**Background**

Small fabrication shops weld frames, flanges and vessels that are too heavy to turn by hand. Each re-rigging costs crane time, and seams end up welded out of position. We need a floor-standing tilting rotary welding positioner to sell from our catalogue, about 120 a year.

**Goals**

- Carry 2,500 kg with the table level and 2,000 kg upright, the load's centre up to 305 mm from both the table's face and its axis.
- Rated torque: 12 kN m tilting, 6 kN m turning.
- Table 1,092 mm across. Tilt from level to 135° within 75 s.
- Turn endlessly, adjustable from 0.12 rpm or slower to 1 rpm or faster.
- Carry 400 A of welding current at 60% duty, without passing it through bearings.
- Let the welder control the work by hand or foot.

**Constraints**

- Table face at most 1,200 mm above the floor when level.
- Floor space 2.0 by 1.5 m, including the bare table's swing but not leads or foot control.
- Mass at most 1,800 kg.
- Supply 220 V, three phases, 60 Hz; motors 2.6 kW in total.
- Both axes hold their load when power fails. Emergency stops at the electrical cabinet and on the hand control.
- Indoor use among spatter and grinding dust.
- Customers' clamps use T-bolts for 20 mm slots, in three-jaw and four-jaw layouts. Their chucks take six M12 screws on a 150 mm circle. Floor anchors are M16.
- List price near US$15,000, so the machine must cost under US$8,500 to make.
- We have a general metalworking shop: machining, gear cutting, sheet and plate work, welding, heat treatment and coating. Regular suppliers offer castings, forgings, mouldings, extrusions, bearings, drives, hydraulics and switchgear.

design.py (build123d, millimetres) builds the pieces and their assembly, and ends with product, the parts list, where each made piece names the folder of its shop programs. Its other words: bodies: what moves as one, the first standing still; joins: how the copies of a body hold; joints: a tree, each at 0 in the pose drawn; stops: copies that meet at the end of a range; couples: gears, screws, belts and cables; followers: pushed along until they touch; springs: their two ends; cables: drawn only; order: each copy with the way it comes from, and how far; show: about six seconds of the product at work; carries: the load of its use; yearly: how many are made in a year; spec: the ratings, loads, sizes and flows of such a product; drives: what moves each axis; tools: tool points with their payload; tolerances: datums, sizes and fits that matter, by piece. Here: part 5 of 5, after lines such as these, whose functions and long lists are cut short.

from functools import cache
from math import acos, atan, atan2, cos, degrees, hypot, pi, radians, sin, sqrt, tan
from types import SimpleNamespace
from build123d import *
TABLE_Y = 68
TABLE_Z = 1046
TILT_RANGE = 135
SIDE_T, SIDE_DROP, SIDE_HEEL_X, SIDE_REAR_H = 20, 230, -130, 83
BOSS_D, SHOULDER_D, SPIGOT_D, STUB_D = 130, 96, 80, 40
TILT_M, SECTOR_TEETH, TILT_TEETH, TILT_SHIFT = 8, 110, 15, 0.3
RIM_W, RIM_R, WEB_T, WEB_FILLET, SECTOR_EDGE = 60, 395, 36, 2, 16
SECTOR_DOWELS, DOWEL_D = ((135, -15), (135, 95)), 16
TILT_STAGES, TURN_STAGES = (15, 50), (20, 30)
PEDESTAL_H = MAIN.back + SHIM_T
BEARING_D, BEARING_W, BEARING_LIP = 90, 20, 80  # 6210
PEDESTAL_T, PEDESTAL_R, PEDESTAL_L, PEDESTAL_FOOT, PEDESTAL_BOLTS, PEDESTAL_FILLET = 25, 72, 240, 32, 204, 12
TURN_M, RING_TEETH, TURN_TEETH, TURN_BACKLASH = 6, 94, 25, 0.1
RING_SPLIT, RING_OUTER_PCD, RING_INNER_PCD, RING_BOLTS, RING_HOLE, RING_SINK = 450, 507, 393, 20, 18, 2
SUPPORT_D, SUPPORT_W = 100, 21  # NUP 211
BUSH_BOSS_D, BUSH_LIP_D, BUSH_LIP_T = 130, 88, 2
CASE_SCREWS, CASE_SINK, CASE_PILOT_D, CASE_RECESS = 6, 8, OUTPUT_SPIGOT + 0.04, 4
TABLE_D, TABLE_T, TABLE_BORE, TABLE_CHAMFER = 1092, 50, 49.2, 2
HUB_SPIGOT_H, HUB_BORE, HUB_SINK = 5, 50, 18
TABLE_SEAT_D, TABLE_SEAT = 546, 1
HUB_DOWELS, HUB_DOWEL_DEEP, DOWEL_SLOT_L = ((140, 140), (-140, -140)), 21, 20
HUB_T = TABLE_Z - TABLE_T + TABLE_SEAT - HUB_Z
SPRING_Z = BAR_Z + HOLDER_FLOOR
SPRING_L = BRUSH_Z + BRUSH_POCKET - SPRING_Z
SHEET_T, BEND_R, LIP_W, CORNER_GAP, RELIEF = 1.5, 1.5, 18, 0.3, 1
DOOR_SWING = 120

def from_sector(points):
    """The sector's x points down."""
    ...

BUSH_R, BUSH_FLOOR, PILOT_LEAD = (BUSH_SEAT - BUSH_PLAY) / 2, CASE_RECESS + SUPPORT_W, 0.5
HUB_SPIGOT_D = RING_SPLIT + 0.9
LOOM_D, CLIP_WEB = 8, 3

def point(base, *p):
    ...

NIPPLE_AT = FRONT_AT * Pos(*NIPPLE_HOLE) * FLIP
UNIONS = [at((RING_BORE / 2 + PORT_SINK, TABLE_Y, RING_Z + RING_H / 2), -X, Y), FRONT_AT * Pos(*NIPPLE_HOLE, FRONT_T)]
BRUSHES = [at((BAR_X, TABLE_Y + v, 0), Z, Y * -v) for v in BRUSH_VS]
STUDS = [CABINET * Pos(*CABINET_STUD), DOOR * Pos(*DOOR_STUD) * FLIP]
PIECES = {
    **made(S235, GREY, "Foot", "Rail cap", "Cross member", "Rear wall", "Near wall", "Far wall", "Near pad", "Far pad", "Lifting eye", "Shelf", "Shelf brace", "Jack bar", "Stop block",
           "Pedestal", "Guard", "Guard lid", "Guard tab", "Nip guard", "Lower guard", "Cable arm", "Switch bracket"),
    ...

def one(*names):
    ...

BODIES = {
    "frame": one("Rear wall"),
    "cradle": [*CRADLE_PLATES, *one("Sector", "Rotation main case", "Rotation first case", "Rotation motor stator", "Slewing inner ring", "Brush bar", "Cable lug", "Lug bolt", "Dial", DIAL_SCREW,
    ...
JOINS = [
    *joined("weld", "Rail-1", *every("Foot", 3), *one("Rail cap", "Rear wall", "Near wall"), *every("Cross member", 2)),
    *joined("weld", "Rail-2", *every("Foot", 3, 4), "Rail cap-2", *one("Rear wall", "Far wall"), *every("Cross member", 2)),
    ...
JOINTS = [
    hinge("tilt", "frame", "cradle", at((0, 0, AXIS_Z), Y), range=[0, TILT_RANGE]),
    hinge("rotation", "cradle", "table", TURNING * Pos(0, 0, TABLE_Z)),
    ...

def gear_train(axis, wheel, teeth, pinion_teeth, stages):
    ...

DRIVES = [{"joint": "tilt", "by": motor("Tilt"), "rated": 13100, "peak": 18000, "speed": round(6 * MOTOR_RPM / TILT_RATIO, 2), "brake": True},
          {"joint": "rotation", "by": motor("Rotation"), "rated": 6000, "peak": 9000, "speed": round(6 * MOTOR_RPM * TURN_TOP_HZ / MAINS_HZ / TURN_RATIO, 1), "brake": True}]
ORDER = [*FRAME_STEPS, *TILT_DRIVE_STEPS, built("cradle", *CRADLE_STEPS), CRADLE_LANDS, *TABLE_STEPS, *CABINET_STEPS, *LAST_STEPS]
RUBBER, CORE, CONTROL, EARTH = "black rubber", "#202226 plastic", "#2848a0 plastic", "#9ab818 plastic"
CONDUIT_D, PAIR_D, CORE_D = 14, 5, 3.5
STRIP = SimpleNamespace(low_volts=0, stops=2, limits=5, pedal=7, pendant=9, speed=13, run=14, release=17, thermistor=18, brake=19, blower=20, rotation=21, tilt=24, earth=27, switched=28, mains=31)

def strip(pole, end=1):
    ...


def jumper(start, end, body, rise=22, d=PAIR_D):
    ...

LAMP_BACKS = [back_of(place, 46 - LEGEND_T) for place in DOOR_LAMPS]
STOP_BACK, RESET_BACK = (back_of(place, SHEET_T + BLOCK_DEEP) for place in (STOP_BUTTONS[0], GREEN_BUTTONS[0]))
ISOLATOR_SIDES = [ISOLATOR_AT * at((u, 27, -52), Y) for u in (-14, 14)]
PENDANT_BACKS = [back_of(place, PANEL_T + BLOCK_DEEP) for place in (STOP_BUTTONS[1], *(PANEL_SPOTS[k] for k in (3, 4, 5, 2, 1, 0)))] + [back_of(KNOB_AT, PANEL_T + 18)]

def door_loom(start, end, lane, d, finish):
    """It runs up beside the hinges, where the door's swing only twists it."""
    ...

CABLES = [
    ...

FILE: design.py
    door_loom(strip(STRIP.switched + 1), ISOLATOR_SIDES[1], 2, LOOM_D, CORE), door_loom(strip(STRIP.earth), STUDS[1] * Pos(0, 6, SHEET_T + 2), 3, CORE_D, EARTH),
    *(jumper(a, b, "door") for a, b in ((STOP_BACK, RESET_BACK), (STOP_BACK, LAMP_BACKS[0]), *zip(LAMP_BACKS, LAMP_BACKS[1:]))),
    *(jumper(a, b, "frame") for a, b in zip(PENDANT_BACKS, PENDANT_BACKS[1:])),
]


def drawing(datums, *features):
    """Each feature is a point on a bore's axis or a shaft's skin, its fit on the size as drawn, and its position."""
    return {"general": "ISO 2768-mK", "datums": [list(p) for p in datums], "features": [{"at": list(p), "size": fit, "position": zone, "ra": 1.6} for p, fit, zone in features]}


TOLERANCES = {
    "Near side": drawing([(BOSS_D, 0, SIDE_T), (SPIGOT_D / 2, 0, SIDE_T / 2)], *(((*p, SIDE_T / 2), "JS7", 0.03) for p in from_sector(SECTOR_DOWELS))),
    "Sector": drawing([(RIM_R - RIM_W, 0, -WEB_T / 2), (BOSS_D / 2, 0, 0)], *(((*p, 0), "H8", 0.03) for p in SECTOR_DOWELS)),
    "Hub": drawing([(RING_SPLIT / 2 + 10, 0, 0), (HUB_SPIGOT_D / 2, 0, -HUB_SPIGOT_H / 2)], *(((*p, HUB_T - HUB_DOWEL_DEEP / 2), "JS7", 0.05) for p in HUB_DOWELS)),
    "Table": drawing([(TABLE_BORE, 0, TABLE_SEAT), (TABLE_BORE / 2, 0, TABLE_T / 2)], ((*HUB_DOWELS[0], HUB_DOWEL_DEEP / 2), "H7", 0.05)),
    "Eccentric bush": drawing([(BUSH_BOSS_D / 2, 0, CASE_RECESS), (CASE_PILOT_D / 2, 0, CASE_RECESS / 2)], ((0, 0, BUSH_FLOOR - SUPPORT_W / 2), "JS7", 0.03)),
    "Pedestal": drawing([(0, -PEDESTAL_H, PEDESTAL_T / 2)], ((0, 0, PEDESTAL_T - BEARING_W / 2), "JS7", 0.05)),
}

PAYLOAD = 2500  # with the table level; upright it is 2000 kg, 305 off the face and 305 off the axis, which spec gives as torques

product = {
    "name": "Two-axis tilting rotary welding positioner",
    "yearly": 120,
    "pieces": PIECES,
    "bodies": BODIES,
    "joins": JOINS,
    "joints": JOINTS,
    "stops": [{"joint": "door", "at": DOOR_SWING, "between": one("Door hinge leaf", "Fixed hinge leaf")}],
    "couples": [*gear_train("Tilt", "Sector", SECTOR_TEETH, TILT_TEETH, TILT_STAGES), *gear_train("Rotation", "Slewing geared ring", RING_TEETH, TURN_TEETH, TURN_STAGES)],
    "followers": [{"joint": name, "between": [f"Switch plunger-{k}", f"Limit cam-{k}"], "toward": -1} for k, name in ((1, "level plunger"), (2, "tipped plunger"))],
    "springs": [{"copy": f"Brush spring-{k + 1}", "from": ["cradle", point(place, 0, 0, SPRING_Z)], "to": ["cradle", point(place, 0, 0, SPRING_Z + SPRING_L)]} for k, place in enumerate(BRUSHES)],
    "drives": DRIVES,
    "tools": [{"on": "Table-1", "at": [0, TABLE_Y, TABLE_Z], "payload_kg": PAYLOAD}],
    "carries": [{"on": ["Table-1"], "newtons": round(PAYLOAD * 9.81)}],
    "cables": CABLES,
    "order": ORDER,
    "show": [{"move": {"tilt": 45, "rotation": 90}, "seconds": 1.5}, {"move": {"tilt": 90, "rotation": 270}, "seconds": 2}, {"move": {"tilt": TILT_RANGE, "rotation": 360}, "seconds": 1.5},
             {"move": {"tilt": 0, "rotation": 360}, "seconds": 2}],
    "tolerances": TOLERANCES,
    "spec": {"size": [None, None, TABLE_Z], "grams": 1550000, "volts": 220, "watts": 2600,
             "loads": [{"joint": "tilt", "newton_metres": 12000}, {"joint": "rotation", "newton_metres": 6000}],
             "flows": [{"of": "grease", "in": point(NIPPLE_AT, 0, 0, 8), "out": point(UNIONS[0], 0, 0, -20)}]},
}
